**Kick-off: bench-top liquid autosampler**

A group of water utilities is tendering for machines that feed samples to their laboratory analysers overnight. We will bid a three-axis liquid autosampler with a rinse station and a temperature-controlled rack block. Plan for 150 a year at a works cost of €3,500.

**What it must do**
- Hold 96 capped 2 mL vials (11.6 mm across, 33.5 mm high, slit septum) in two racks of the microplate footprint, 127.76 x 85.48 mm. Staff load from the front while the analyser runs.
- Move the needle 254 mm across, 153 mm front to back and 150 mm down, at 163, 142 and 71 mm/s.
- Pierce with 31.4 N, within 1.5 mm of the septum's middle.
- Carry a 2.27 kg accessory at the needle holder anywhere in the travel, and not drop it if power fails.
- Keep the racks at any set point from 1 to 70 °C in a 20 °C room.
- Rinse the lowest 70 mm of the needle in flowing liquid, including 5 % nitric acid.

**Where it stands**
- At most 400 mm wide, 440 mm deep and 600 mm high with plugs in, free cables and hoses not counted. At most 27 kg.
- 230 V mains, 170 W rated load, IEC 61010-1.
- The sample leaves through a line of 1/16 inch bore; control is by USB or serial port.
- The tender asks for ten years of spares, and for laboratory staff to change wearing parts with hand tools.

**How we build**
We are a machining and sheet-metal shop. Tooling for the whole product may cost €5,000. Two fitters assemble it with hand tools and one bench press.

The designer's answer:

## What one needle cycle asks

The needle rinses, lifts, crosses to a vial, pierces, draws and returns. Three loads govern:

- Piercing: 31.4 N up on the needle.
- Accessory: 2.27 kg x 9.81 = 22.3 N at full reach.
- Crossing: about 3.0 kg of arm and tower plus the accessory, 5.3 kg in all. I allow 4 m/s².

## Racks stand still, an arm comes from behind

| Layout | At the brief's limits | Verdict |
|---|---|---|
| Racks move under a fixed needle | two racks 256 + travel 254 = 510 mm wide | over 400 |
| Bridge guided front and rear | stiff, but a guide stands where racks are loaded, and a second set is paid for | loses |
| Arm cantilevered from a rear head | no guide in front of the racks | chosen |

The head's width follows from travel: 254 + 2 overrun + 62 carriage + 8 bumpers = 326 mm between side plates. Plates and end caps make it 358.

The mains supply and temperature controller need a box 94 mm deep. Beside the head it makes 452 mm of width. Behind the pump it makes 465 mm of depth. It goes on top, at 520 mm.

## Carrying the arm

The X carriage runs on two 12 mm hardened shafts, 135 mm apart. The accessory hangs up to 212 mm in front of them: 22.3 x 212 / 135 = 35 N, pushing on one shaft and pulling on the other. The arm's and tower's own weight adds about 23 N. Speeding up across adds 14 x 212 / (2 x 32) = 46 N on each ball bush, as a shaft's two stand 32 mm apart; with 29 N from the weights that is under a fifth of their 410 N. At mid-span the accessory bends each shaft 0.12 mm, so the arm droops 0.4 mm at full reach, but at the septum's height the needle shifts only about 0.1 mm sideways.

The arm is a 33 x 25 mm channel. Alone it bends 22.3 x 196³ / (3 x 69,000 x 26,200) = 0.03 mm.

For Y and Z, ball rails would be stiffer and freer. The cost aim decides against them. Acetal slides run in grooves milled into the hard-anodised channels, so each structural piece is also the guide. Four acetal gib screws under the arm take the roll of piercing and take up wear.

## Three screws

| Axis | Needs | Has |
|---|---|---|
| X, lead 12.7, 770 rpm | 5.3 x 4 = 21 N, plus about 10 N friction | 50 N: belt limit 0.17 N m x 2π x 0.6 / 0.0127 |
| Y, lead 12.7, 671 rpm | 14 N to accelerate, about 33 N friction | 60 N: half of 0.42 N m, 60 % efficiency |
| Z, lead 3.175, 1,342 rpm | 31.4 N to pierce, or 32 N to lift the accessory at 4 m/s², plus about 6 N friction | 44 N: half the torque at 0.8 A, 40 % efficiency |

Z has the thinnest margin, about 6 N at steady speed. Lifting at 4 m/s² must also spin up the rotor, ½ x 0.065 x 0.0103² x 4 x 2π / 0.003175 = 0.027 N m of the 0.058 available, and falls short: with the accessory on, Z must be ramped at no more than 2 m/s², and about 1 m/s² leaves a margin. Most of what Y needs is friction, the price of sliding ways. The 0.5 N m coupling exceeds its motor's 0.42 N m. The X and Z motors sit beside their screws on 1:1 belts, which saves width and height.

A screw less than 50 % efficient doesn't run back, but 40 % is a cautious figure for thrust only: this one can run back once friction falls below 3.175 / (π x 6.35) = 0.16, and acetal on PTFE gives about 0.1. To keep the accessory from dropping on a hand, the Z motor has a spring-applied brake of 0.1 N m, which holds 0.1 x 2π / 0.003175 = 198 N with no help from friction. It makes the motor 30 mm longer and the tower as much taller; the tower's cap reaches 517 mm, still below the box's top at 520. The screw's upper bearing stays close under the belt, and a set screw beneath its outer ring shuts it in. The brake acts through the Z belt, so the accessory must come off before that belt does.

## Keeping a 1.6 mm needle straight

The needle is 316 tube, 1.6 x 0.8 mm, free for 112 mm below its hub. Unguided it buckles at π² x 193,000 x 0.30 / (4 x 112²) = 11 N, far below piercing force. A ceramic eyelet of 1.8 mm bore in the tower's foot holds the tip before it meets the septum. The limit rises to about 110 N, above the drive's 88 N peak. The same foot stands 6.5 mm above the caps and stops a vial that rises with the needle.

## Washing

Liquid rises in a tube under the needle's home, spills across a basin and leaves by a second well. At full depth 84 mm of needle is wet. The drain's pump tube has 4.8 mm bore against the feed's 3.2, so it clears over twice the flow. Body and tube are polypropylene, the seal FKM. The station slides off two pins for cleaning.

## Cold racks, dry modules

Two bare racks show about 0.08 m² to the room: 0.08 x 8 W/m²K x 19 K = 12 W at 1 °C. Two 12 V thermoelectric modules in series suit a 24 V supply and draw 3.1 A cold. The sink then sheds 74 + 12 = 86 W, and at 0.3 K/W runs 26 K above its air. That leaves no margin at 1 °C.

Dew falls into a gutter 3 mm below the cold plate's seal and leaves by a hose. Foam lies along both sides of the modules. Tapered pins locate each rack one way round. At 70 °C bare racks burn the hand that lifts them: each has a hot-surface mark on its front, and a pair of heat-proof gloves must be packed with the machine.

## Pieces, by what the shop can do

At 150 a year and €5,000 of tooling, moulds and castings are out.

| Pieces | Material | Process |
|---|---|---|
| Posts, floor and side plates, end caps, carriages, arm, tower | aluminium 6061-T6 | milled; mostly anodised or painted |
| Arm and Z channels | aluminium 6061-T6 | milled, hard anodised |
| Slides, tower cap, foot housing, block tray | acetal | milled |
| Pan, cover, panel, shield, brackets, housing, box | steel DC01, 1 to 3 mm | laser, fold, powder |
| Base rails | steel S235 | milled, powder |
| Racks, cold plate | aluminium 6061-T6 | milled, anodised |
| Heat sink | aluminium 6063-T6 | finned section, sawn and drilled |
| Rinse body, tube | polypropylene | milled; sawn and machined |
| Needle, hub | stainless 316 | sawn; turned |
| Tower's motor cover | aluminium 5052-H32 | laser, fold, powder |
| Deck and block pins | stainless 303 | turned |
| Rinse collar | acetal | turned |
| Circuit boards | FR4 | etched, reflowed |
| Foam, seal | foam | die-cut |

Milling asks for round pocket corners, folding for flanges that clear the punch. The sink's section and the foam cutters are the main special tools. Hollow racks weigh 1.1 kg each instead of 2.3, which matters against 27 kg.

Motors with encoders, screws and nuts, shafts, bushes, bearings, belts, pump, fans, supply, temperature controller and connectors are bought in, which also helps with ten years of spares.

## Wires that follow the needle

Two flat cables roll in a loop between a shelf and the X carriage. The Z loom leaves the tower in a 12 mm conduit that arches to a plug on the rear panel. The main board stands behind a splash shield. Loads add up to 3.8 A for the modules, 0.2 A for fans and lamp and 3.2 A for the head with its Z brake: 7.2 A from an 8.5 A supply.

At the inlet, with a supply of 88 % efficiency, that would be 7.2 x 24 / 0.88 = 196 W. So the temperature controller limits the modules to 2.7 A while the motors are on: 6.1 x 24 / 0.88 = 166 W. The main board lifts the limit to 3.8 A only while the motors are off and the brake holds Z; the head then draws less than 0.5 A.

## Building and opening it

1. Press both bearings onto the Y screw at the bench, then build carriage and arm round it.
2. Join floor plate, posts and left side plate; add shafts, carriage and X motor.
3. Push the X belt on with both pulleys, then fit the right plate, bearing and cap.
4. Add shield, end caps, cover and rear panel; stand the head on the base rails.
5. Fit rinse station, Y carriage and the finished tower, then block and top box.

For a new X belt, the right end cap, bearing cap, lock nut and bearing come off from the side. One set screw frees the needle.

## Check against the brief

| Target | Verdict |
|---|---|
| 96 vials, standard racks, front loading | vials, racks and front access met, with 2 x 48 wells on 127.76 x 85.48 mm; loading while the analyser runs is open until there is a guard, whose door must halt the needle; vials use 220 of 254 mm in X and stay within 100 of 153 mm in Y |
| Travels | met, 254, 153 and 150 mm, with 1 mm overrun at each end |
| Speeds | to be tested; Z torque at 1,342 rpm is the doubt, to be worked out first from the motor's torque curve at 0.8 A |
| Pierce with 31.4 N | met on rated thrust, 44 N against 31.4 + 6 of friction; to be confirmed at speed |
| Within 1.5 mm | to be tested; a leaning vial takes 0.6, rack, eyelet and shafts 0.1 each, the block's pins 0.2: 1.1 in all, to which the play of sliding ways and nuts has to be added |
| Carry 2.27 kg, hold without power | shafts, bushes and arm carry it, and the Z brake holds 198 N against its 22; sliding ways to be tested. The needle clamp has no threads for an accessory, so its bracket must share the clamp's four screws |
| 1 to 70 °C | to be tested, also with the modules held back; no margin at 1 °C, so the heat balance at 2.7 A, with dew and leaks through the foam, has to be worked out before release, and the racks jacketed or the sink enlarged if it falls short |
| Rinse 70 mm, acid | length met, 84 mm; pump tubes to be tested in acid |
| 400 x 440 x 600 mm | open until the guard is drawn; without it 359 x 392 x 520, overrun and signal and power plugs included; the mains lead's plug has 90 mm behind its inlet |
| 27 kg | open until the guard is weighed; 24.3 kg by estimate without it, which leaves it 2.7 kg |
| 170 W | not shown yet: by the sum 166 W at the inlet, as the modules are held to 2.7 A while the motors are on, at some cost in cooling; the 4 W to spare rest on an estimated 3.2 A for the head, so usual and full draw are to be tested, and the modules' limit lowered if it is over |
| IEC 61010-1 | missed until there is a guard, and to be tested with it on; earth studs, fuses and thermal cut-outs are in place |
| USB or serial, 1/16 inch line | met by USB, as the temperature controller takes up the head's serial port; the line pushes over the 1.6 mm needle |
| Hand tools, ten years of spares | hand tools built for, to be tried with laboratory staff; spares not shown, as the makers of bought parts must first commit to ten years or a stock be planned |
| €3,500, tooling €5,000 | not costed, which must be done at 150 a year before release; sliding ways, folded sheet and the absence of moulds serve them |

The power switch is at the rear, out of quick reach, and a halt on following error comes only after the needle has met something. So a stop button stands at the right of the deck's front edge, where no hand passes under the needle to reach it. It cuts the head's 24 V: the motors go dead and the Z brake closes.

Staff still load under an open needle. That takes a clear guard whose door cuts the drives, with its switch in the stop button's circuit; its fit in the brief's size and weight, with the block's air left free, has to be worked out.

Weak spots I accept: the conduit arches to about 600 mm, so the space above must stay free. Six large sheet pieces need their edges brushed by hand while flat.

## An open needle

The model that follows still lacks the guard, which holds up its release.

design.py (build123d, millimetres) builds the pieces and their assembly, and ends with product, the parts list, where each made piece names the folder of its shop programs. Its other words: bodies: what moves as one, the first standing still; joins: how the copies of a body hold; joints: a tree, each at 0 in the pose drawn; stops: copies that meet at the end of a range; couples: gears, screws, belts and cables; cables: drawn only; order: each copy with the way it comes from, and how far; show: about six seconds of the product at work; carries: the load of its use; yearly: how many are made in a year; spec: the ratings, loads, sizes and flows of such a product; drives: what moves each axis; tools: tool points with their payload; unit: two parts of one bought reducer or screw. Part 1 of 4:

FILE: design.py
"""Three-axis liquid autosampler with rinse station, thermoelectric rack block and its controller.

The arm points along +x and the head runs along y, so the machine's X axis travels along +y, its Y axis along +x and its Z axis down.
"""
import math
from functools import cache, partial

from build123d import *


UP, DOWN, FRONT, REAR, RIGHT, LEFT = (0, 0, 1), (0, 0, -1), (1, 0, 0), (-1, 0, 0), (0, 1, 0), (0, -1, 0)
SIDES = (-1, 1)
STANDING, HANGING = (Align.CENTER, Align.CENTER, Align.MIN), (Align.CENTER, Align.CENTER, Align.MAX)


def grid(xs, ys, zs):
    """Every point with one of the given x, y and z."""
    listed = lambda v: v if isinstance(v, (list, tuple)) else [v]
    return [(x, y, z) for x in listed(xs) for y in listed(ys) for z in listed(zs)]


def pair(half, middle=0):
    return middle - half, middle + half


# Metric fasteners
PITCH = {2.5: 0.45, 3: 0.5, 4: 0.7, 5: 0.8, 6: 1}
CLEARANCE = {2.5: 2.9, 3: 3.4, 4: 4.5, 5: 5.5, 6: 6.6}
COUNTERBORE = {2.5: 5, 3: 6, 4: 8, 5: 10, 6: 11}
CAP_HEAD = {2.5: (4.5, 2), 3: (5.5, 2.5), 4: (7, 3), 5: (8.5, 4), 6: (10, 5)}  # ISO 4762: head, key
BUTTON_HEAD = {2.5: (4.7, 1.4, 1.5), 3: (5.7, 1.65, 2), 4: (7.6, 2.2, 2.5), 5: (9.5, 2.75, 3)}  # ISO 7380: head, height, key
SUNK_HEAD = 6.72  # ISO 10642 M3
NUT = {3: (5.5, 2.4), 4: (7, 3.2), 5: (8, 4.7)}  # ISO 4032: flats, height
CLINCH_HOLE = 4.2  # M3 clinch nuts and standoffs
LEAD_IN, DOWEL_FIT = 0.4, 0.02  # a dowel is that much tight in one piece and free in the other
EDGE_BREAK = (0.2, 0.4)  # least and most, brushed onto the cut edges of pan, cover, rear panel, block housing, box tray and hood while they are flat

# Travels and screws
X_TRAVEL, Y_TRAVEL, Z_TRAVEL, OVERTRAVEL = 254, 153, 150, 1
X_SCREW_D, X_LEAD = 12.7, 12.7
Y_SCREW_D, Y_LEAD = 9.5, 12.7
Z_SCREW_D, Z_LEAD = 6.35, 3.175
BEARINGS = {"626": (6, 10.2, 19, 6), "685": (5, 6.9, 11, 5), "684": (4, 5.6, 9, 4)}  # bore, inner ring, outside, width
WAVE_PRESS, BEARING_NIP = 0.3, 0.04  # a wave washer and a bearing cap are drawn this far into the rings that they press
MOTOR_42 = dict(side=42.3, length=40, pitch=31, thread=4.5, shaft=24)  # NEMA 17
MOTOR_35 = dict(side=35, length=64, pitch=26, thread=4, shaft=22)  # NEMA 14; 30 of its length are the spring-applied brake
MOTOR_PILOT, MOTOR_SHAFT, SHAFT_FLAT, ENCODER_L = 22, 5, 0.5, 12
BELT_PITCH, BELT_W = 2, 6  # GT2
X_PULLEY = dict(teeth=20, flange=16, hub=7)
Z_PULLEY = dict(teeth=16, flange=13, hub=6)
SENSOR_D, SENSOR_PITCH, SENSOR_L, SENSOR_NUT = 4, 0.5, 22, (6, 2)
SENSOR_GAP, SENSOR_PASS, TARGET_L = 0.2, 0.4, 6  # Y's sensor meets its steel target end-on and keeps the gap at the stop; X's and Z's are passed sideways
SLIDE_PLAY, SIDE_PLAY, WAY_W, WAY_DEPTH = 0.05, 0.08, 5, 3  # grooves of both channels

# Base
DECK, FOOT_H, PAN_T, PAN_DEPTH, PAN_HALF = 60, 12, 2, 192, 170
PAN_NOTCH_X, PAN_NOTCH_Y = 26, 152
STOP_BUTTON, STOP_THREAD, STOP_L = (PAN_DEPTH, 90, 35), 22, 38
DECK_PINS, DECK_PIN_D, DECK_PIN_H, DECK_PIN_THREAD = grid(152, pair(119), DECK), 6, 7, 4
RAIL_Y, RAIL_W, RAIL_X, RAIL_R = 142, 22, (-121, 184), 12
RAIL_STUD_X, RAIL_NUT_Z = (45, 170), 50
RAIL_SPARE_X, RAIL_SPARE_Z, FOOT_X = (-107, -23), (19, 46), (-84, 140)
POST_X, POST_W, POST_T, POST_Z, POST_R = -65, 70, 12, (21, 208), 10
POST_LEDGE = 2  # each post stands on its rail with this shoulder
POST_Y = RAIL_Y + RAIL_W / 2 - POST_LEDGE
POST_BOLT_X, POST_BOLT_Z, POST_BOLT_SINK = 26, 49, 6
TIE_MOUNT = (-64, -POST_Y - POST_T, 91)
DRAIN_HOSE_D, FEED_HOSE_D, TIE_T = 10, 6, 1
DRAIN_BARB, FEED_BARB = 7.6, 3.8  # for hoses of 6.4 and 3.2 bore

# Head: heights count from the middle of the slot
ARM_Z = 274
HEAD = Pos(0, 0, ARM_Z)
HEAD_DEPTH, HEAD_BOTTOM, HEAD_TOP, HEAD_R_TOP, HEAD_R_BOTTOM = 117, -107, 129, 20, 14
COVER_T, PANEL_T, SIDE_T, CAP_T, CAP_EDGE, SEAM = 1.5, 2, 10, 6, 2, 0.2
SIDE_Y = POST_Y + POST_T
CAP_Y = SIDE_Y + SIDE_T
PANEL_X = PANEL_T - HEAD_DEPTH  # the rear panel's inner face
SLOT_Y, SLOT_H = (-163, 136), 28
COVER_SCREW_Y, COVER_SCREW_Z, BLUE_LAMP = 169, pair(20), (0, 151, 64)
FLOOR_X, FLOOR_T = (-110, -20), 10
FLOOR_Z = HEAD_BOTTOM + COVER_T
FLOOR_BOLT_X, SIDE_BOLT_X, SIDE_BOLT_Z, M5_SINK = 20, 25, (-88, -73), 5.5
SIDE_DOWEL_X, SIDE_DOWEL_Z, SIDE_DOWEL = 12, sum(SIDE_BOLT_Z) / 2, (4, 16)
UNDER_SCREWS = grid(POST_X, pair(90), HEAD_BOTTOM)
CAP_REAR_PINS, CAP_LOW_PIN = grid(-106, 0, (-85, 112)), (-22, 0, -95)  # an end cap's three pins are locked by set screws from the rear and from below
CAP_PIN_D, CAP_PIN_L, CAP_LOCK, KEY_HOLE = 6, 7, (4, 5), 3.4
PANEL_SCREW_Y, PANEL_SCREW_Z = SIDE_Y + SIDE_T / 2, (-73, 100)
MOTOR_RELIEF_X, MOTOR_RELIEF_Z, MOTOR_RELIEF_DEPTH = (-107, -44), (-40, 38), 5

# X drive
X_AXIS, X_SCREW_Z, SHAFT_Z, SHAFT_D = -23, 31, (-44, 91), 12
SHAFT_SEAT, SHAFT_SCREW_SINK, X_FLOAT, SHOULDER_D, DRIVER_HOLE = 3, 3, 1, 15, 6
X_CAP_SIZE, X_CAP_T, X_CAP_BOLTS = (46, 30), 3, 17
X_LIP, X_LOCK_NUT, X_LOCK_PITCH = SIDE_T - X_CAP_T - BEARINGS["626"][3] + BEARING_NIP, (8, 2.5), 0.5
BUSH_D, BUSH_L, BUMPER_D, BUMPER_T = 21, 30, 28, 4
X_CENTRES, X_BELT_ANGLE, X_PULLEY_Y, X_PULLEY_SEAT = 96, 55, 144, 8
X_BELT_WAY = (-math.cos(math.radians(X_BELT_ANGLE)), 0, -math.sin(math.radians(X_BELT_ANGLE)))
X_MOTOR = (X_AXIS + X_CENTRES * X_BELT_WAY[0], 138, X_SCREW_Z + X_CENTRES * X_BELT_WAY[2])
BRACKET_T, BRACKET_HALF, BRACKET_FOOT, BRACKET_SCREW_X, BRACKET_SCREW_Y, BELT_TAKE_UP = 3, 24, 30, 13, -17, 2
X_NUT_D, X_NUT_L, X_NUT_FLANGE, X_NUT_T, X_NUT_BOLTS = 19, 25, 32, 5, 9

# Rear panel
SWITCH, POWER_SOCKET = (-HEAD_DEPTH, 146, 108), (-HEAD_DEPTH, 146, 84)
SERIAL_PORT, USB_PORT, AUX_PORT = (-HEAD_DEPTH, 108, 108), (-HEAD_DEPTH, 108, 84), (-HEAD_DEPTH, 62, 108)
D_SUB = {9: (17, 25), 15: (25, 33.3)}  # IEC 60807-3 shells E and A: shell width, screw pitch
USB_PITCH, DC_THREAD, LAMP_THREAD, ROUND_THREAD, JACK_POST_H = 26, 8, 8, 16, 5
PUMP, PUMP_BOLTS, PUMP_MOTOR_D, PUMP_FLANGE_T = (-HEAD_DEPTH, -105, -66), 23, 37, 3
PUMP_PORT_X, PUMP_PORT_Y, PUMP_PORT_Z = 38, 14, (14, 26)
CABLE_BOX, CABLE_BOX_SIZE, CABLE_BOX_WALL = (-HEAD_DEPTH, 0, -73), (20, 84, 60), 3
CABLE_BOX_BOLTS, CABLE_BOX_SINK, CABLE_HOLE = (36, 24), 3.5, 16
PORT_WALL, PORT_RECESS, PORT_BLEND = 1.5, 40, 6.5  # with the jack posts, the Z loom's plug mates 6.5 from its socket's flange
MAIN_BOARD, MAIN_SIZE, MAIN_HOLES, BOARD_T = (-89, -60, 79), (180, 82), grid((-85, 0, 85), pair(36), 0), 1.6
JUNCTION_SIZE, JUNCTION_HOLES, SPACER_L = (44, 40), grid(pair(18), 0, 0), 4
MAIN_PLUGS = {"Z loom": (-62, -27), "arm loom": (-19, -27), "X motor": (20, -27), "X encoder": (40, -27), "pump": (58, -27), "lamp": (72, -27),
              "auxiliary": (-22, 27), "serial": (20, 27), "USB": (40, 27), "power": (70, 27)}
JUNCTION_PLUGS, PLUG_H = {"loom": (0, 13), "motor": (-9, -13), "encoder": (9, -13), "sensor 1": (0, 0), "sensor 2": (9, 0)}, 6

# The splash shield stands between the side plates and carries the main board, whose sockets look at the rear panel
SHIELD_T, SHIELD_FACE, SHIELD_Z, SHIELD_FLANGE = 1, -81, (29, 122), 18
SHIELD_STEP, SHIELD_STEP_Y = 33, (-156, 36)
SHIELD_SCREWS, SHIELD_SINK, SHIELD_HOLES = grid(-91, SIDE_Y, (62, 110)), 3.5, grid(SHIELD_FACE, (50, 148), 43)

# The arm's two flat cables roll in a loop between a clamp on a shelf and a clamp on the X carriage
RIBBON_X, RIBBON_CLAMP, RIBBON_SLOT = -74.5, (10.4, 12, 4.6), (8.4, 2.6)
RIBBON_T = {-1: 1, 1: 1.6}  # both high-flex and 8 wide: inside, eight cores of 0.08 mm2 for encoder and sensors; outside, four of 0.35 mm2 (5 A) for the motor
SHELF_Y, SHELF_Z, SHELF_LEG = (-6, 140), 66, 12
SHELF_SCREWS = grid(SHIELD_FACE, (2, 130), SHELF_Z - 7.5)
TAB_X, TAB_Y, TAB_T, TAB_SCREW_X = (RIBBON_X - RIBBON_CLAMP[0] / 2, -32), 16, 1.5, (-43, -36)

# X carriage and arm, about the arm's middle line
ARM_Y = -144
ARM = Pos(0, ARM_Y, ARM_Z)
X_CARRIAGE_X, WAIST_Y, HOUSING_Y, HOUSING_HALF = (-47, -5), (-17, 24), (-14, 48), 14
BUSH_Y = (HOUSING_Y[0] + BUSH_L / 2, HOUSING_Y[1] - BUSH_L / 2)
WEB_X, COUPLING_ROOM, ARM_SHOULDER = -16, (18, -15, 14), 10
Y_SCREW_Z, Y_SENSOR, X_SENSOR, LEAD_HOLE = -1.5, (5.5, 10), (-11, 52), (-40, WAIST_Y[1], 6)
X_TARGET_X, X_TARGET, X_TARGET_ROOM = -33, (5, 16), (8, 12)  # a set screw in the left plate, which runs into a hole in the carriage
MOTOR_PLATE_T, MOTOR_PLATE_SIZE, MOTOR_PLATE_BOLTS = 4, (42, 66), (10, 27.5)
COUPLING_D, COUPLING_L, COUPLING_GAP = 16, 22, 4
X_JUNCTION = (X_CARRIAGE_X[0] - SPACER_L, 17, 84)
TAB_SCREWS = grid(TAB_SCREW_X, TAB_Y, SHAFT_Z[1] + HOUSING_HALF)
ARM_ROOT, ARM_END, ARM_TIP, ARM_HALF, ARM_H = -7, 214, 220, 22.5, 30
CHANNEL_HALF, CHANNEL_H, CHANNEL_INSIDE, CHANNEL_FLOOR = 16.5, 25, 8.5, 3
ROOT_BOLTS = grid(ARM_ROOT, pair(12.5), pair(8))
BAR_START, BAR_SINK, TIP_SCREW_X = 7, 3.7, 207
BAR_SCREWS = [(13, 0), *[(x, z) for x in (63, 163) for z in pair(6)]]
TONGUE_X, TIP_EDGE = 203, 3
TIP_BEARING_X, TIP_WAVE_H, NECK_D, SHOULDER_L = 210, 0.8, 7, 0.4
SLIDER_X, SLIDER_TOP, SLIDER_BOLT_X = (ARM_ROOT + OVERTRAVEL, TONGUE_X - Y_TRAVEL - OVERTRAVEL), 12.4, (18, 43)
Y_NUT_X, Y_NUT_SIZE, NUT_CORNER = 30, (14, 12.6, 15), 3.2
KEY_HALF, KEY_H, KEY_START, KEY_PLAY, INSERT = 6, 1.5, 8, 0.03, (4, 5, 8)  # the slider's top is a key in the Y carriage, with two brass inserts

# Y carriage and Z tower, about the carriage's middle
TOWER_X = 36
TOWER = Pos(TOWER_X, ARM_Y, ARM_Z)
TOWER_HALF, CARRIAGE_LEFT, CARRIAGE_HALF, ARM_GAP = 24, -35, 24, 0.5
CARRIAGE_PLUG, SLIDER_BOLT_SINK = (19, CARRIAGE_LEFT, -11), 4
GIB_SCREWS, GIB, GIB_NUT, GIB_PLAY = grid(pair(13), pair(12), -CARRIAGE_HALF), (6, 16), (10, 3), 0.02  # acetal; set against the channel's underside, they take up play and wear
Z_BACK, Z_FLOOR, Z_FACE, Z_INSIDE, Z_BOTTOM, Z_TOP = ARM_HALF + ARM_GAP, 27, 46, 14, -30, 217
Z_SCREW_Y, PROBE_Y, Z_CENTRES = 36, 51, 32
Z_MOTOR_Y = Z_SCREW_Y - Z_CENTRES
Z_BOLTS, Z_BOLT_SINK = grid(pair(20), Z_FACE, pair(19.75)), 5.5
Z_DOWELS, Z_DOWEL, Z_DOWEL_IN = grid(0, Z_BACK, pair(19.75)), (3, 10), 6.5
Z_SPARE_HOLES = grid(pair(19.5), Z_FACE, (156, 174)) + grid(19.5, Z_FACE, (-13, 5, 27))
SLIDE_Z, SLIDE_HOLES, Z_NUT_Z, Z_NUT_SIZE = (133, 180), grid(pair(9), Z_FACE, (139.5, 148.5)), 167, (12, 14, 12)
Z_SENSOR, Z_JUNCTION = (9, 136), (0, Z_BACK - SPACER_L, 92)
Z_FOOT_TOP, Z_FOOT_SCREWS, NOSE_T, NOSE_R, NOSE_HOLE = SLIDE_Z[0] - Z_TRAVEL - OVERTRAVEL, grid(pair(9), Z_BACK, -27), 2, 7, 5
Z_PLATE_T, Z_PLATE_BOLTS, Z_STOP, Z_BEARING = 5, grid(pair(18.5), (28.5, 40.5), Z_TOP), SLIDE_Z[1] + OVERTRAVEL, Z_TOP - 6
Z_CAP_H, Z_CAP_WALL, Z_CAP_BULGE, Z_CAP_SCREWS = 26, 2, 3, grid(-TOWER_HALF, (0, 23), Z_TOP + Z_PLATE_T / 2)
Z_COVER_Y, Z_COVER_T, Z_COVER_SCREW = -16, 1, (-4, 134)
Z_HOUSING_TOP, Z_HOUSING_SCREWS, CONDUIT, CONDUIT_D = 55, grid(pair(9), Z_FLOOR, (30, 46)), (-15, -25.5), 12
CLAMP_HALF, CLAMP_T, CLAMP_Z, CLAMP_SINK = 13.5, 12, (134.5, 153.5), 3.2
HUB_D, HUB_L, HUB_FLANGE, HUB_BORE, HUB_PLAY = 4, 13, (6, 3), 1.65, 0.04
PROBE_D, PROBE_BORE, PROBE_Z = 1.6, 0.8, (19, 165)  # 1/16 inch sample tube
GUIDE_D, GUIDE_H, GUIDE_BORE, GUIDE_MOUTH, GUIDE_FUNNEL = 7, 5, 1.8, 5.5, 4.5  # the white guide over the foot's hole

# Rinse station, from the middle of its top; the right well lies under the probe's home
WELL_Y, RINSE_R, RINSE_H, RINSE_NECK, DRAIN_H = 14, 13, 24, 9, 36
RINSE_Y, RINSE_TOP = ARM_Y + PROBE_Y - WELL_Y, 232
RINSE = Pos(TOWER_X, RINSE_Y, RINSE_TOP)
RINSE_PIN_Z, RINSE_PIN_L, RINSE_LOCK = (-5, -13), 15, (4, 8)  # it slides onto two pins on the cover and is locked from below, so that it comes off for cleaning
RINSE_LOCK_AT = (RINSE_PIN_L / 2 - TOWER_X, 0, -RINSE_H)
TUBE_D, TUBE_BORE, TUBE_L, TUBE_THREAD, TUBE_IN, TUBE_FLOOR, ELBOW_H = 16, 8, 84, 24, 9, 6, 7
COLLAR_D, COLLAR_L, COLLAR_THREAD, COLLAR_RELIEF = 22, 28, 12, 16.5
RINSE_SEAL_ROOM, RINSE_CHAMFER = 3, 0.8

# Rack block, from the middle of its footprint on the deck
BLOCK_AT = (103, 17, DECK)
BLOCK = Pos(*BLOCK_AT)
BLOCK_PINS, BLOCK_PIN_H, BLOCK_PIN_HOLE = grid(33, pair(106), 0), 11, 6.4  # they keep the vials under the taught places
RACK_W, RACK_L, RACK_H, RACK_R, RACK_Y = 85.48, 127.76, 86, 4, 64.25  # ANSI/SLAS 1-2004 microplate footprint
VIAL_ROWS, VIAL_COLUMNS, VIAL_PITCH, WELL_D, WELL_DEPTH = 6, 8, 13, 12, 16
VIAL_D, VIAL_H, VIAL_CAP_H, SEPTUM_T = 11.6, 32, 6.5, 1  # 2 mL screw-neck vial
RACK_POCKET, RACK_RIB = (36, 36, 62), 4
RACK_PINS, RACK_PIN, RACK_PIN_IN, RACK_PIN_TIP = grid(pair(37.5), 20, 0), (5, 12), 4, (1.5, 4.5)  # off the middle, so that a rack seats one way round only
RACK_HOLE, RACK_HOLE_MOUTH = (5.2, 9), 7
COOLER_T, COOLER_HALF, COOLER_Z = 1.5, (44, 123), (6, 60.7)
TRAY_HALF, TRAY_Z, TRAY_WINDOW, WINDOW_R = (49, 132), (61, 72), (28, 93.5), 4.2
SINK_HALF, SINK_TOP, SINK_BASE, LEG_X, LEG_T = (41, 100), 52, 8, 36, 6
FIN_ROOT, FIN_TIP, FIN_END, FIN_X = 1.8, 1.2, 9, [5 + 4.8 * k for k in range(6)]
FIN_ROOT_R, MIDDLE_ROOT_R = 1, 0.5  # the floor of the middle gap is flat under the clamp washers
MODULE, MODULE_T, COLD_Z, BOSS_L, PAD_HALF, PAD_Z = 40, 4, (67, 74), 56, (9, 23), 62
COLD_PLAY = 0.2  # a side, round the cold plate's spigot in the tray's window, which shrinks more than it when cold
COLD_HALF, COLD_R, GUTTER_W, GUTTER_FLOOR = (42.5, 125.5), 4, 4.5, 62.5
SUMP, SUMP_R, SUMP_WALL, SUMP_BLEND = (-57, 40), 6, 2, 6.5  # the gutter's outlet, behind the block
FOAM_T, FOAM_GAP, SEAL_W, SEAL_T, TRAY_FLOOR = 12, 0.5, 5, 2, COLD_Z[0] - 1.35  # the seal is squeezed by a third
CLAMP_BOLTS, CLAMP_WASHER = [(0, side * RACK_Y + y, SINK_TOP - SINK_BASE) for side in SIDES for y in pair(24)], (3.2, 7, 0.6)
TRAY_BOLTS, TRAY_BOLT_SEAT, COOLER_FEET = grid(pair(33), pair(70), SINK_TOP), 57.5, grid(pair(LEG_X), pair(88), COOLER_Z[0])
COLD_SENSOR, COLD_CUT_OUT, SINK_SENSOR, SINK_CUT_OUT = (0, 16, PAD_Z), (0, -14, PAD_Z), (20, -SINK_HALF[1], 48), (-20, -SINK_HALF[1], 48)
LEAD_BUSH, LEAD_PLUG, LEAD_PLUG_SIZE = 6, (22, -115, COOLER_Z[0] + COOLER_T), (24, 10, 8)
BLOCK_SOCKET = (-5, -COOLER_HALF[1], 22)
BLOCK_FAN, GRILLE_R, GRILLE_W, GRILLE_WEB = (0, COOLER_HALF[1], 34), (13.1, 19.8), 5.2, 2
FAN_50, FAN_40 = dict(side=50, pitch=40, thick=15, hole=4.3), dict(side=40, pitch=32, thick=10, hole=3.5)

# Controller box, from the middle of its underside
BOX_HALF, BOX_H, BOX_T, BOX_FOOT_H, BOX_TAB = (47, 122), 109, 1, 8, 16
BOX_REAR_H, LIP_LAP, LIP_EAR = 84, 3, 14  # the tray's rear wall clears the brake's punch; a lip of the hood laps inside it and is screwed to it by two ears
BOX = Pos(-80, -24, ARM_Z + HEAD_TOP + BOX_FOOT_H)
BOX_FEET, HOOD_SCREW_X, HOOD_SCREW_Z = grid(pair(30), pair(108), 0), pair(28), 10
SUPPLY_SIZE, SUPPLY_AT, SUPPLY_HOLES = (159, 97, 30), (BOX_HALF[0] - BOX_T, -7.5, 57), grid(pair(67.5), pair(31), 0)
BOX_FAN, GREEN_LAMP = (24, -BOX_HALF[1], 80), (BOX_HALF[0], 112, 98)
BOX_SERIAL, BOX_SOCKET, BOX_DC = (-BOX_HALF[0], -102, 26), (-BOX_HALF[0], -68, 20), (-BOX_HALF[0], -42, 18)
MAINS_INLET, INLET_CUT, INLET_SCREWS = (-BOX_HALF[0], 0, 55), (27.5, 47.5), 20  # IEC 60320 C14
EARTH_STUDS, HOOD_STUD = [(-BOX_HALF[0], -34, 74), (-BOX_HALF[0], 42, 66)], (-24, BOX_HALF[1], 70)
LUG_T, LUG_REACH, LUG_TUBE, LOCK_WASHER, TOOTH_WASHER = 1.6, 14, 4.2, (4.1, 7.6, 0.9), (4.3, 8, 1)
LUG_SEAT = BOX_T + TOOTH_WASHER[2] + NUT[4][1]  # a toothed washer and a base nut lie on a bare land of the case, and the lug on them
CONTROLLER_AT, CONTROLLER_SIZE, CONTROLLER_HOLES = (-14, 62, 8), (54, 76), grid(pair(22), pair(33), 0)
CONTROLLER_FAN_PLUG = (22, -20, 9)


# ---- Features that many pieces share; each acts on the part being built

def at(point, way=UP, across=None):
    """A place with its z along way, and its x along across."""
    return Plane(origin=point, z_dir=way, x_dir=across).location


def step(point, way, distance):
    return tuple(p + w * distance for p, w in zip(point, way))


def block(xs, ys, zs, r=0, along=Axis.Z, mode=Mode.ADD):
    spans = [sorted(span) for span in (xs, ys, zs)]
    solid = Solid.make_box(*(b - a for a, b in spans), Plane(origin=[a for a, _ in spans]))
    add(solid.fillet(r, solid.edges().filter_by(along)) if r else solid, mode=mode)


def pocket(xs, ys, zs, r=0, along=Axis.Z):
    block(xs, ys, zs, r, along, Mode.SUBTRACT)


def rounds(*steps, mode=Mode.ADD):
    """Cylinders on the z axis: diameter, from, to."""
    for d, low, high in steps:
        with Locations((0, 0, low)):
            Cylinder(d / 2, high - low, align=STANDING, mode=mode)


def hexagon(flats, low, high, mode=Mode.ADD):
    with BuildSketch(Plane.XY.offset(low)) as section:
        RegularPolygon(flats / 2, 6, major_radius=False)
    extrude(section.sketch, amount=high - low, mode=mode)


def holes(points, way, d, depth):
    """Holes into a face that looks along way."""
    with Locations(*[at(p, way) for p in points]):
        Cylinder(d / 2, depth, align=HANGING, mode=Mode.SUBTRACT)


def countersink(points, way, hole, d):
    with Locations(*[at(p, way) for p in points]):
        Cone(hole / 2, d / 2, (d - hole) / 2, align=HANGING, mode=Mode.SUBTRACT)


def tapped(points, way, size, depth, pitch=None, run_out=3):
    """Blind threads, with the tap drill some pitches deeper."""
    pitch = pitch or PITCH[size]
    holes(points, way, size, depth)
    holes(points, way, size - pitch, depth + run_out * pitch)


def counterbored(points, way, size, sink, depth):
    holes(points, way, CLEARANCE[size], depth)
    holes(points, way, COUNTERBORE[size], sink)


def countersunk(points, way, depth):
    holes(points, way, CLEARANCE[3], depth)
    countersink(points, way, CLEARANCE[3], SUNK_HEAD)


def seat(points, way, d, depth):
    """H7 bores with a lead-in."""
    holes(points, way, d, depth)
    countersink(points, way, d, d + 2 * LEAD_IN)


def dowel_seat(points, way, d, depth):
    """Reamed tight, with a lead-in; the dowel stops on the step that the drill leaves."""
    seat(points, way, d - DOWEL_FIT, depth)
    holes(points, way, d - 0.2, depth + 0.8)


def lead_in(face):
    chamfer(face.outer_wire().edges(), LEAD_IN)


def fold(middle, out, up, width, height, t, r=None):
    """A flange at a sheet's edge: middle lies on the outer face where the bend starts, and height counts from that face."""
    outer = (r or t) + t
    with BuildSketch(Plane(origin=middle, x_dir=out, z_dir=Vector(out).cross(Vector(up)))) as section:
        with Locations((0, outer)):
            Circle(outer)
            Circle(outer - t, mode=Mode.SUBTRACT)
        Rectangle(outer, outer, align=Align.MIN, mode=Mode.INTERSECT)
        with Locations((outer - t, outer)):
            Rectangle(t, height - outer, align=Align.MIN)
    extrude(section.sketch, amount=width / 2, both=True)


def slots(points, way, across, length, width, depth):
    with BuildSketch(*[Plane(origin=p, z_dir=way, x_dir=across) for p in points]) as outline:
        SlotOverall(length, width)
    extrude(outline.sketch, amount=-depth, dir=way, mode=Mode.SUBTRACT)


def fan_vent(middle, way, fan, t):
    """Rings of holes over a fan, and its four screw holes, in a wall that looks along y."""
    side = fan["side"]
    rings = [(6.5 * ring, 6 * ring) for ring in range(1, side // 13 + 1)]
    spots = [(r * math.cos(k * math.tau / n), r * math.sin(k * math.tau / n)) for r, n in [(0, 1), *rings] for k in range(n) if r < side / 2 - 3]
    holes([(middle[0] + x, middle[1], middle[2] + z) for x, z in spots], way, 5, t)
    holes(fan_screws(middle, fan), way, CLEARANCE[3], t)


def fan_screws(middle, fan):
    return grid(pair(fan["pitch"] / 2, middle[0]), middle[1], pair(fan["pitch"] / 2, middle[2]))


def across_y(point, pitch):
    return grid(point[0], pair(pitch / 2, point[1]), point[2])


def d_sub_cut_out(point, pins, t):
    shell, pitch = D_SUB[pins]
    pocket((point[0], point[0] + t), pair(shell / 2 + 0.8, point[1]), pair(5, point[2]), 2.5, Axis.X)
    holes(across_y(point, pitch), REAR, 3.2, t)


def head_outline(inset, front, rear):
    """The head's section in x and z, drawn in by inset at the top and bottom."""
    with BuildSketch(Plane.XZ) as outline:
        with Locations((rear, HEAD_BOTTOM + inset)):
            Rectangle(front - rear, HEAD_TOP - HEAD_BOTTOM - 2 * inset, align=Align.MIN)
        fillet(outline.vertices().group_by(Axis.X)[-1].sort_by(Axis.Y)[-1], HEAD_R_TOP + front)
        fillet(outline.vertices().group_by(Axis.X)[-1].sort_by(Axis.Y)[0], HEAD_R_BOTTOM + front)
        fillet(outline.vertices().group_by(Axis.X)[0], 3)
    return outline.sketch


# ---- Base

PINS = DECK_PINS + [step(p, BLOCK_AT, 1) for p in BLOCK_PINS]


def make_base_pan():
    bend, skirt = 2 * PAN_T, DECK - FOOT_H
    with BuildPart() as pan:
        block((bend, PAN_DEPTH - bend), pair(PAN_HALF - bend), (-PAN_T, 0))
        fold((PAN_DEPTH - bend, 0, 0), FRONT, DOWN, 2 * (PAN_HALF - bend), skirt, PAN_T)
        block((PAN_DEPTH - PAN_T, PAN_DEPTH), pair(PAN_HALF), (-skirt, -bend - 0.5))
        fold((bend, 0, 0), REAR, DOWN, 2 * (RAIL_Y - RAIL_W / 2 - 1), skirt, PAN_T)
        for side in SIDES:
            pocket((0, PAN_NOTCH_X), (side * PAN_NOTCH_Y, side * PAN_HALF), (-PAN_T, 0))
            fold(((PAN_NOTCH_X + PAN_DEPTH - bend) / 2, side * (PAN_HALF - bend), 0), (0, side, 0), DOWN, PAN_DEPTH - bend - PAN_NOTCH_X, skirt, PAN_T)
            block((PAN_NOTCH_X, PAN_DEPTH - PAN_T - 0.3), (side * (PAN_HALF - PAN_T), side * PAN_HALF), (-skirt, -bend - 0.5))
        holes(grid(RAIL_STUD_X, pair(RAIL_Y), 0), UP, 5, PAN_T)
        holes([step(p, DOWN, DECK) for p in PINS], UP, CLEARANCE[3], PAN_T)
        holes([step(STOP_BUTTON, DOWN, DECK)], FRONT, STOP_THREAD + 0.3, PAN_T)
    return pan.part


def make_base_rail():
    top = DECK - PAN_T
    with BuildPart() as rail:
        block(RAIL_X, pair(RAIL_W / 2), (FOOT_H, top))
        fillet(rail.edges().filter_by(Axis.Y).group_by(Axis.X)[0], RAIL_R)
        holes(grid(pair(POST_BOLT_X, POST_X), RAIL_W / 2, POST_BOLT_Z) + grid(RAIL_SPARE_X, RAIL_W / 2, RAIL_SPARE_Z), RIGHT, 6, RAIL_W)
        holes(grid(RAIL_STUD_X, 0, top), UP, CLEARANCE[5], top - FOOT_H)
        holes(grid(RAIL_STUD_X, 0, FOOT_H), DOWN, 14, RAIL_NUT_Z - FOOT_H)
        tapped(grid(FOOT_X, 0, FOOT_H), DOWN, 4, 10)
    return rail.part


def locating_pin(height):
    with BuildPart() as pin:
        rounds((DECK_PIN_D, 0, height))
        chamfer(pin.edges().sort_by(Axis.Z)[-1], 1)
        tapped([(0, 0, 0)], DOWN, 3, DECK_PIN_THREAD, run_out=2)
    return pin.part


def make_deck_pin():
    return locating_pin(DECK_PIN_H)


def make_block_pin():
    return locating_pin(BLOCK_PIN_H)


def make_post():
    with BuildPart() as post:
        block(pair(POST_W / 2), (0, POST_T), POST_Z)
        fillet(post.edges().filter_by(Axis.Y).group_by(Axis.Z)[0], POST_R)
        pocket(pair(POST_W / 2), (0, POST_LEDGE), (POST_Z[0], DECK - PAN_T))
        counterbored(grid(pair(POST_BOLT_X), POST_T, POST_BOLT_Z), RIGHT, 6, POST_BOLT_SINK, POST_T)
        counterbored(grid(pair(FLOOR_BOLT_X), POST_T, ARM_Z + FLOOR_Z + FLOOR_T / 2), RIGHT, 5, M5_SINK, POST_T)
        holes(grid(pair(SIDE_BOLT_X), POST_T, [ARM_Z + z for z in SIDE_BOLT_Z]), RIGHT, 5, POST_T)
        dowel_seat(grid(pair(SIDE_DOWEL_X), POST_T, ARM_Z + SIDE_DOWEL_Z), RIGHT, SIDE_DOWEL[0], SIDE_DOWEL[1] / 2)
    return post.part


# ---- Head

BRACKET_SCREWS = grid(pair(BRACKET_SCREW_X, X_MOTOR[0]), X_MOTOR[1] + BRACKET_SCREW_Y, FLOOR_Z)
PUMP_SCREWS = grid(PUMP[0], pair(PUMP_BOLTS, PUMP[1]), pair(PUMP_BOLTS, PUMP[2]))
CABLE_BOX_SCREWS = grid(CABLE_BOX[0], pair(CABLE_BOX_BOLTS[0], CABLE_BOX[1]), pair(CABLE_BOX_BOLTS[1], CABLE_BOX[2]))
MAIN_STANDOFFS = [(SHIELD_FACE, MAIN_BOARD[1] + x, MAIN_BOARD[2] + y) for x, y, _ in MAIN_HOLES]
RINSE_SCREWS = grid(0, RINSE_Y, [RINSE_TOP - ARM_Z + z for z in RINSE_PIN_Z])
CAP_PINS, CAP_LOCKS = [*CAP_REAR_PINS, CAP_LOW_PIN], [*[(pin, REAR) for pin in CAP_REAR_PINS], (CAP_LOW_PIN, DOWN)]
SHAFT_SCREW_Z = {-1: SHAFT_Z, 1: SHAFT_Z[1:]}  # the lower shaft is free to slide in the right plate


def make_floor_plate():
    with BuildPart() as plate:
        block(FLOOR_X, pair(POST_Y), (0, FLOOR_T))
        for side in SIDES:
            tapped(grid(pair(FLOOR_BOLT_X, POST_X), side * POST_Y, FLOOR_T / 2), (0, side, 0), 5, 12)
        counterbored([(x, y, 0) for x, y, _ in BRACKET_SCREWS], DOWN, 4, 4.5, FLOOR_T)
        holes([(x, y, 0) for x, y, _ in UNDER_SCREWS], DOWN, 3, FLOOR_T)
    return plate.part


def side_plate(side):
    """Each lies from y = 0 outward. The X screw's left bearing floats; the right one is clamped between a lip and its cap."""
    _, _, outside, width = BEARINGS["626"]
    with BuildPart() as plate:
        extrude(head_outline(COVER_T + 0.3, -COVER_T, PANEL_X), amount=SIDE_T, dir=RIGHT)
        seat(grid(X_AXIS, 0, SHAFT_Z), LEFT, SHAFT_D, SHAFT_SEAT)
        counterbored(grid(X_AXIS, SIDE_T, SHAFT_SCREW_Z[side]), RIGHT, 5, SHAFT_SCREW_SINK, SIDE_T)
        counterbored(grid(pair(SIDE_BOLT_X, POST_X), SIDE_T, SIDE_BOLT_Z), RIGHT, 5, M5_SINK, SIDE_T)
        seat(grid(pair(SIDE_DOWEL_X, POST_X), 0, SIDE_DOWEL_Z), LEFT, SIDE_DOWEL[0] + DOWEL_FIT, SIDE_T)
        seat([step(pin, RIGHT, SIDE_T) for pin in CAP_PINS], RIGHT, CAP_PIN_D + 0.1, SIDE_T)
        for pin, way in CAP_LOCKS:
            holes([step(pin, RIGHT, PANEL_SCREW_Y - SIDE_Y)], step((0, 0, 0), way, -1), CAP_LOCK[0], 2 * CAP_PIN_D)
        counterbored([(x, SIDE_T, z) for x, _, z in SHIELD_SCREWS], RIGHT, 3, SHIELD_SINK, SIDE_T)
        holes([(X_AXIS, 0, X_SCREW_Z)], LEFT, SHOULDER_D, SIDE_T)
        tapped(grid(-COVER_T, COVER_SCREW_Y - SIDE_Y, COVER_SCREW_Z), FRONT, 3, 5.5)
        tapped(grid(PANEL_X, PANEL_SCREW_Y - SIDE_Y, PANEL_SCREW_Z), REAR, 3, 8)
        if side > 0:
            holes([(X_AXIS, 0, SHAFT_Z[0])], LEFT, SHAFT_D, SIDE_T)
            slots([(X_AXIS, SIDE_T, X_SCREW_Z)], RIGHT, UP, *(size + 0.4 for size in X_CAP_SIZE), X_CAP_T)
            seat([(X_AXIS, SIDE_T - X_CAP_T, X_SCREW_Z)], RIGHT, outside, SIDE_T - X_CAP_T - X_LIP)
            holes(grid(X_AXIS, 0, pair(X_CAP_BOLTS, X_SCREW_Z)), LEFT, 3, SIDE_T)
            holes(grid(pair(MOTOR_42["pitch"] / 2, X_MOTOR[0]), 0, pair(MOTOR_42["pitch"] / 2, X_MOTOR[2])), LEFT, DRIVER_HOLE, SIDE_T)  # for tensioning the belt
        else:
            pocket(MOTOR_RELIEF_X, (0, MOTOR_RELIEF_DEPTH), MOTOR_RELIEF_Z, 8, Axis.Y)
            seat([(X_AXIS, 0, X_SCREW_Z)], LEFT, outside, width + X_FLOAT)
            holes([(X_TARGET_X, 0, X_SENSOR[1])], LEFT, X_TARGET[0], SIDE_T)
            mirror(about=Plane.XZ, mode=Mode.REPLACE)
    return plate.part


def make_side_plate_right():
    return side_plate(1)


def make_side_plate_left():
    return side_plate(-1)


def make_x_bearing_cap():
    """Nips the fixed bearing's outer ring. With it and the bearing out, a new belt passes over the screw's end."""
    with BuildPart() as cap:
        with BuildSketch(Plane.XY.offset(SIDE_T - X_CAP_T)):
            SlotOverall(*X_CAP_SIZE)
        extrude(amount=X_CAP_T)
        holes([(0, 0, SIDE_T)], UP, SHOULDER_D, X_CAP_T)
        countersunk(grid(pair(X_CAP_BOLTS), 0, SIDE_T), UP, X_CAP_T)
    return cap.part


def end_cap(side):
    with BuildPart() as cap:
        extrude(head_outline(0, 0, -HEAD_DEPTH), amount=CAP_T, dir=RIGHT)
        fillet(cap.faces().sort_by(Axis.Y)[-1].edges(), CAP_EDGE)
        tapped(CAP_PINS, LEFT, 3, 3.8, run_out=1.6)
        if side < 0:
            mirror(about=Plane.XZ, mode=Mode.REPLACE)
    return cap.part


def make_end_cap_right():
    return end_cap(1)


def make_end_cap_left():
    return end_cap(-1)


def make_cover():
    half = CAP_Y - SEAM
    with BuildPart() as cover:
        block((-COVER_T, 0), pair(half), (HEAD_BOTTOM + HEAD_R_BOTTOM, HEAD_TOP - HEAD_R_TOP))
        fold((0, 0, HEAD_TOP - HEAD_R_TOP), UP, REAR, 2 * half, HEAD_DEPTH, COVER_T, HEAD_R_TOP - COVER_T)
        fold((0, 0, HEAD_BOTTOM + HEAD_R_BOTTOM), DOWN, REAR, 2 * half, HEAD_DEPTH, COVER_T, HEAD_R_BOTTOM - COVER_T)
        for side in SIDES:  # the posts pass here
            pocket((-HEAD_DEPTH, POST_X + POST_W / 2 + 1), (side * (POST_Y - 1), side * half), (HEAD_BOTTOM, FLOOR_Z))
        pocket((-COVER_T, 0), SLOT_Y, pair(SLOT_H / 2), 1, Axis.X)
        holes(grid(0, pair(COVER_SCREW_Y), COVER_SCREW_Z), FRONT, CLEARANCE[3], COVER_T)
        holes(UNDER_SCREWS, DOWN, CLEARANCE[3], COVER_T)
        holes([BLUE_LAMP], FRONT, LAMP_THREAD + 0.2, COVER_T)
        holes(RINSE_SCREWS, FRONT, CLINCH_HOLE, COVER_T)
        holes(grid(CAP_LOW_PIN[0], pair(PANEL_SCREW_Y), HEAD_BOTTOM), DOWN, KEY_HOLE, COVER_T)
    return cover.part


def make_rear_panel():
    thick = (-HEAD_DEPTH, PANEL_X)
    with BuildPart() as panel:
        block(thick, pair(CAP_Y - SEAM), (FLOOR_Z + SEAM, HEAD_TOP - COVER_T - SEAM), 2, Axis.X)
        holes(grid(-HEAD_DEPTH, pair(PANEL_SCREW_Y), PANEL_SCREW_Z), REAR, CLEARANCE[3], PANEL_T)
        holes(PUMP_SCREWS + CABLE_BOX_SCREWS, REAR, CLINCH_HOLE, PANEL_T)
        holes(grid(-HEAD_DEPTH, pair(PANEL_SCREW_Y), [z for _, _, z in CAP_REAR_PINS]), REAR, KEY_HOLE, PANEL_T)
        holes([PUMP], REAR, PUMP_MOTOR_D + 1, PANEL_T)
        holes([CABLE_BOX], REAR, CABLE_HOLE, PANEL_T)
        holes([POWER_SOCKET], REAR, DC_THREAD + 0.2, PANEL_T)
        pocket(thick, pair(9.6, SWITCH[1]), pair(6.45, SWITCH[2]))
        pocket(thick, pair(6.5, USB_PORT[1]), pair(6, USB_PORT[2]), 1, Axis.X)
        holes(across_y(USB_PORT, USB_PITCH), REAR, CLEARANCE[3], PANEL_T)
        d_sub_cut_out(SERIAL_PORT, 9, PANEL_T)
        d_sub_cut_out(AUX_PORT, 15, PANEL_T)
    return panel.part


def make_splash_shield():
    (low, high), bend = SHIELD_Z, 2 * SHIELD_T
    with BuildPart() as shield:
        block((SHIELD_FACE - SHIELD_T, SHIELD_FACE), pair(SIDE_Y - bend), (low + bend, high))
        fold((SHIELD_FACE, sum(SHIELD_STEP_Y) / 2, low + bend), DOWN, REAR, SHIELD_STEP_Y[1] - SHIELD_STEP_Y[0], SHIELD_STEP, SHIELD_T)
        for side in SIDES:
            fold((SHIELD_FACE, side * (SIDE_Y - bend), (low + bend + high) / 2), (0, side, 0), REAR, high - low - bend, SHIELD_FLANGE, SHIELD_T)
            holes([(x, side * y, z) for x, y, z in SHIELD_SCREWS], (0, side, 0), CLINCH_HOLE, SHIELD_T)
        holes(SHELF_SCREWS + MAIN_STANDOFFS, FRONT, CLINCH_HOLE, SHIELD_T)
        holes(SHIELD_HOLES, FRONT, CABLE_HOLE, SHIELD_T)
    return shield.part


def make_cable_shelf():
    """z = 0 is its top, x = 0 the face that lies on the shield."""
    bend = 2 * SHIELD_T
    with BuildPart() as shelf:
        block((bend, SHELF_LEG), SHELF_Y, (-SHIELD_T, 0))
        fold((bend, sum(SHELF_Y) / 2, 0), REAR, DOWN, SHELF_Y[1] - SHELF_Y[0], SHELF_LEG, SHIELD_T)
        holes([(0, y, z - SHELF_Z) for _, y, z in SHELF_SCREWS], REAR, CLEARANCE[3], SHIELD_T)
    return shelf.part


def make_x_motor_bracket():
    """About the motor's axis; the slots lie along the belt."""
    floor, bend = FLOOR_Z + FLOOR_T - X_MOTOR[2], 2 * BRACKET_T
    with BuildPart() as bracket:
        block(pair(BRACKET_HALF), (0, BRACKET_T), (floor + bend, BRACKET_HALF))
        fillet(bracket.edges().filter_by(Axis.Y).group_by(Axis.Z)[-1], 4)
        fold((0, BRACKET_T, floor + bend), DOWN, LEFT, 2 * BRACKET_HALF, BRACKET_FOOT, BRACKET_T)
        slots([(0, 0, 0)], LEFT, X_BELT_WAY, MOTOR_PILOT + 1 + BELT_TAKE_UP, MOTOR_PILOT + 1, BRACKET_T)
        slots(grid(pair(MOTOR_42["pitch"] / 2), 0, pair(MOTOR_42["pitch"] / 2)), LEFT, X_BELT_WAY, CLEARANCE[3] + BELT_TAKE_UP, CLEARANCE[3], BRACKET_T)
        holes(grid(pair(BRACKET_SCREW_X), BRACKET_SCREW_Y, floor), DOWN, 4, BRACKET_T)
    return bracket.part


def make_cable_box():
    deep, wide, high = CABLE_BOX_SIZE
    shell, pitch = D_SUB[15]
    port = (-deep / 2 + 1, 0, high / 2)
    with BuildPart() as box:
        block((-deep, 0), pair(wide / 2), pair(high / 2), 3, Axis.X)
        pocket((CABLE_BOX_WALL - deep, 0), pair(CABLE_BOX_BOLTS[0] - 6), pair(high / 2 - CABLE_BOX_WALL), 6, Axis.X)
        counterbored(grid(-deep, pair(CABLE_BOX_BOLTS[0]), pair(CABLE_BOX_BOLTS[1])), REAR, 3, CABLE_BOX_SINK, deep)
        pocket((-deep, 0), pair(PORT_RECESS / 2 + PORT_BLEND), (high / 2 - CABLE_BOX_WALL + PORT_WALL, high), PORT_BLEND, Axis.X)
        pocket(pair(5, port[0]), pair(shell / 2 + 0.8), (high / 2 - CABLE_BOX_WALL, high / 2), 2.5)
        holes(across_y(port, pitch), UP, 3.2, CABLE_BOX_WALL)
    return box.part


def circuit_board(size, screw_holes):
    with BuildPart() as board:
        block(pair(size[0] / 2), pair(size[1] / 2), (0, BOARD_T), 2)
        holes(screw_holes, DOWN, 3.2, BOARD_T)
    return board.part


def make_main_board():
    return circuit_board(MAIN_SIZE, MAIN_HOLES)


def make_junction_board():
    return circuit_board(JUNCTION_SIZE, JUNCTION_HOLES)


# ---- X carriage and arm

X_NUT_SCREWS = grid(pair(X_NUT_BOLTS, X_AXIS), WAIST_Y[1], pair(X_NUT_BOLTS, X_SCREW_Z))
MOTOR_PLATE_SCREWS = grid(X_CARRIAGE_X[0], pair(MOTOR_PLATE_BOLTS[0]), pair(MOTOR_PLATE_BOLTS[1], Y_SCREW_Z))


def make_x_carriage():
    rear, front = X_CARRIAGE_X
    with BuildPart() as carriage:
        block(X_CARRIAGE_X, WAIST_Y, (SHAFT_Z[0] + HOUSING_HALF, SHAFT_Z[1] - HOUSING_HALF))
        for z in SHAFT_Z:
            block(X_CARRIAGE_X, HOUSING_Y, pair(HOUSING_HALF, z))
            seat([(X_AXIS, HOUSING_Y[1], z)], RIGHT, BUSH_D, HOUSING_Y[1] - HOUSING_Y[0])
            countersink([(X_AXIS, HOUSING_Y[0], z)], LEFT, BUSH_D, BUSH_D + 2 * LEAD_IN)
            holes(grid(front, BUSH_Y, z), FRONT, 4, front - X_AXIS)
        holes([(X_AXIS, WAIST_Y[1], X_SCREW_Z)], RIGHT, X_NUT_D + 0.2, WAIST_Y[1] - WAIST_Y[0])
        tapped(X_NUT_SCREWS, RIGHT, 3, 8)
        pocket((ARM_ROOT, front), WAIST_Y, pair(CHANNEL_H / 2 + 0.05))
        block((ARM_ROOT, front), (CHANNEL_HALF, WAIST_Y[1]), pair(ARM_SHOULDER / 2))  # the arm is pushed against this as it is screwed on
        pocket((rear, WEB_X), (WAIST_Y[0] - 6, COUPLING_ROOM[0]), COUPLING_ROOM[1:], 5.5, Axis.X)  # open to the left for the coupling's key
        seat([(ARM_ROOT, 0, Y_SCREW_Z)], FRONT, BEARINGS["626"][2], BEARINGS["626"][3])
        holes([(ARM_ROOT, 0, Y_SCREW_Z)], FRONT, SHOULDER_D, ARM_ROOT - WEB_X)
        holes(ROOT_BOLTS, FRONT, CLEARANCE[4], ARM_ROOT - WEB_X)
        holes([(ARM_ROOT, *Y_SENSOR)], FRONT, SENSOR_D, ARM_ROOT - WEB_X)
        holes([(X_TARGET_X, WAIST_Y[0], X_SENSOR[1])], LEFT, *X_TARGET_ROOM)
        holes([(rear, *X_SENSOR)], REAR, SENSOR_D, X_TARGET_X - rear)
        holes([LEAD_HOLE], RIGHT, 5, WAIST_Y[1] - COUPLING_ROOM[0] + 1)
        tapped(MOTOR_PLATE_SCREWS, REAR, 4, 8)
        tapped([(rear, X_JUNCTION[1] + x, X_JUNCTION[2]) for x, _, _ in JUNCTION_HOLES], REAR, 3, 6)
        tapped(TAB_SCREWS, UP, 3, 5.5)
    return carriage.part


def make_cable_tab():
    with BuildPart() as tab:
        block(TAB_X, pair(RIBBON_CLAMP[1] / 2), (0, TAB_T), 1.5)
        holes(grid(TAB_SCREW_X, 0, 0), DOWN, CLEARANCE[3], TAB_T)
    return tab.part


def make_y_motor_plate():
    """About the motor's axis, with the motor behind x = 0."""
    with BuildPart() as plate:
        block((0, MOTOR_PLATE_T), pair(MOTOR_PLATE_SIZE[0] / 2), pair(MOTOR_PLATE_SIZE[1] / 2), 4, Axis.X)
        holes([(0, 0, 0)], REAR, MOTOR_PILOT + 0.1, MOTOR_PLATE_T)
        countersunk(grid(MOTOR_PLATE_T, pair(MOTOR_42["pitch"] / 2), pair(MOTOR_42["pitch"] / 2)), FRONT, MOTOR_PLATE_T)
        holes(grid(0, pair(MOTOR_PLATE_BOLTS[0]), pair(MOTOR_PLATE_BOLTS[1])), REAR, CLEARANCE[4], MOTOR_PLATE_T)
    return plate.part

def make_arm_channel():
    length, wall = (ARM_ROOT, ARM_END), CHANNEL_HALF - CHANNEL_INSIDE
    with BuildPart() as channel:
        block(length, pair(CHANNEL_HALF), pair(CHANNEL_H / 2))
        pocket(length, pair(CHANNEL_INSIDE), (CHANNEL_FLOOR - CHANNEL_H / 2, CHANNEL_H / 2))
        pocket(length, pair(CHANNEL_INSIDE + WAY_DEPTH), pair(WAY_W / 2))
        tapped(ROOT_BOLTS, REAR, 4, 13)
        for side in SIDES:
            holes([(x, side * CHANNEL_HALF, z) for x, z in BAR_SCREWS], (0, side, 0), 2.5, wall)
            holes([(TIP_SCREW_X, side * CHANNEL_HALF, 0)], (0, side, 0), CLEARANCE[2.5], wall)
    return channel.part


def make_arm_side_bar():
    thick = ARM_HALF - CHANNEL_HALF
    with BuildPart() as bar:
        block((BAR_START, ARM_END), (0, thick), pair(ARM_H / 2))
        fillet(bar.edges().filter_by(Axis.Y).group_by(Axis.X)[0], 2)
        counterbored([(x, thick, z) for x, z in [*BAR_SCREWS, (TIP_SCREW_X, 0)]], RIGHT, 2.5, BAR_SINK, thick)
    return bar.part


def make_arm_end_block():
    """x counts from the channel's end."""
    half, (_, _, outside, width) = CHANNEL_INSIDE - 0.05, BEARINGS["684"]
    with BuildPart() as end:
        block((0, ARM_TIP - ARM_END), pair(ARM_HALF), pair(ARM_H / 2))
        fillet(end.faces().sort_by(Axis.X)[-1].edges(), TIP_EDGE)
        block((TONGUE_X - ARM_END, 0), pair(half), (CHANNEL_FLOOR - CHANNEL_H / 2 + 0.05, SLIDER_TOP - KEY_H - ARM_GAP), 1, Axis.X)
        lead_in(end.faces().sort_by(Axis.X)[0])
        seat([(TONGUE_X - ARM_END, 0, Y_SCREW_Z)], REAR, outside, TIP_BEARING_X - TONGUE_X + width + TIP_WAVE_H)
        holes([(TIP_SCREW_X - ARM_END, half, 0)], RIGHT, 2.5, 2 * half)
    return end.part


def make_y_slider():
    """A saddle over the screw that traps the nut; its tongues run in the channel's grooves."""
    bottom, gap = CHANNEL_FLOOR - CHANNEL_H / 2 + 0.3, Y_SCREW_D / 2 + 0.5
    long, wide, high = Y_NUT_SIZE
    with BuildPart() as slider:
        block(SLIDER_X, pair(CHANNEL_INSIDE - 0.2), (bottom, SLIDER_TOP))
        block(SLIDER_X, pair(CHANNEL_INSIDE + WAY_DEPTH - SLIDE_PLAY), pair(WAY_W / 2 - SLIDE_PLAY))
        pocket(SLIDER_X, pair(gap), (bottom, Y_SCREW_Z + gap))
        pocket(pair(long / 2, Y_NUT_X), pair(wide / 2), (bottom, Y_SCREW_Z + high / 2 + 0.3), NUT_CORNER)
        for side in SIDES:
            pocket((KEY_START, ARM_END), (side * (KEY_HALF - KEY_PLAY), side * ARM_HALF), (SLIDER_TOP - KEY_H - 0.3, SLIDER_TOP), NUT_CORNER)
        lead_in(slider.faces().sort_by(Axis.X)[-1])
        holes(grid(SLIDER_BOLT_X, 0, SLIDER_TOP), UP, INSERT[1], SLIDER_TOP - Y_SCREW_Z - gap)
        tapped([(SLIDER_X[0], *Y_SENSOR)], REAR, 3, TARGET_L + 0.8)  # takes the sensor's steel target
    return slider.part


# ---- Y carriage and Z tower

def make_y_carriage():
    """The gib screws in its lower leg draw it down on the slider, so that piercing is taken across the arm and not by the slider's screws."""
    length, inside = pair(TOWER_HALF), ARM_H / 2 + ARM_GAP
    with BuildPart() as carriage:
        block(length, (CARRIAGE_LEFT, Z_BACK), pair(CARRIAGE_HALF))
        pocket(length, pair(Z_BACK), pair(inside))
        block(length, pair(CHANNEL_INSIDE - 0.5), (SLIDER_TOP - KEY_H, inside))
        pocket(length, pair(KEY_HALF), (SLIDER_TOP - KEY_H, SLIDER_TOP))
        holes(GIB_SCREWS, DOWN, GIB[0], CARRIAGE_HALF - inside)
        counterbored(grid([x - TOWER_X for x in SLIDER_BOLT_X], 0, CARRIAGE_HALF), UP, 4, SLIDER_BOLT_SINK, CARRIAGE_HALF - SLIDER_TOP)
        tapped([(x, Z_BACK, z) for x, _, z in Z_BOLTS], RIGHT, 3, 9)
        dowel_seat(Z_DOWELS, RIGHT, Z_DOWEL[0], Z_DOWEL_IN)
        holes([CARRIAGE_PLUG], LEFT, 4, -CARRIAGE_LEFT - Z_BACK)
    return carriage.part


def make_z_channel():
    """Hard anodised like the arm's channel, then painted outside only: the ways and the face on the carriage are masked."""
    height, back = (Z_BOTTOM, Z_TOP), Z_FLOOR - Z_BACK
    with BuildPart() as channel:
        block(pair(TOWER_HALF), (Z_BACK, Z_FACE), height)
        pocket(pair(Z_INSIDE), (Z_FLOOR, Z_FACE), height)
        pocket(pair(Z_INSIDE + WAY_DEPTH), pair(WAY_W / 2, Z_SCREW_Y), height)
        counterbored(Z_BOLTS, RIGHT, 3, Z_BOLT_SINK, Z_FACE - Z_BACK)
        seat(Z_DOWELS, LEFT, Z_DOWEL[0] + DOWEL_FIT, back)
        tapped(Z_SPARE_HOLES, RIGHT, 3, 4.5)
        countersunk([*Z_HOUSING_SCREWS, (Z_COVER_SCREW[0], Z_FLOOR, Z_COVER_SCREW[1])], RIGHT, back)
        holes(Z_FOOT_SCREWS, LEFT, CLEARANCE[2.5], back)
        holes([(Z_SENSOR[0], Z_BACK, Z_SENSOR[1])], LEFT, SENSOR_D, back)
        tapped([(x, Z_BACK, Z_JUNCTION[2]) for x, _, _ in JUNCTION_HOLES], LEFT, 3, 6)
        tapped(Z_PLATE_BOLTS, UP, 2.5, 6.5)
    return channel.part


def make_z_foot():
    """Closes the channel, carries the screw's lower bearing and the probe's guide, and holds a pierced vial down."""
    _, _, outside, width = BEARINGS["684"]
    with BuildPart() as foot:
        block(pair(Z_INSIDE - 0.05), (Z_FLOOR, Z_FACE), (Z_BOTTOM, Z_FOOT_TOP))
        with BuildSketch(Plane.XY.offset(Z_BOTTOM)):
            Polygon((-Z_INSIDE + 0.05, Z_FACE), (Z_INSIDE - 0.05, Z_FACE), (NOSE_R, PROBE_Y + NOSE_R), (-NOSE_R, PROBE_Y + NOSE_R), align=None)
            fillet(vertices().group_by(Axis.Y)[-1], 5)
        extrude(amount=NOSE_T)
        holes([(0, PROBE_Y, Z_BOTTOM)], DOWN, NOSE_HOLE, NOSE_T)
        seat([(0, Z_SCREW_Y, Z_FOOT_TOP)], UP, outside, width)
        holes([(0, Z_SCREW_Y, Z_FOOT_TOP)], UP, 7, width + 1)
        tapped([(x, Z_FLOOR, z) for x, _, z in Z_FOOT_SCREWS], LEFT, 2.5, 7.5)
    return foot.part
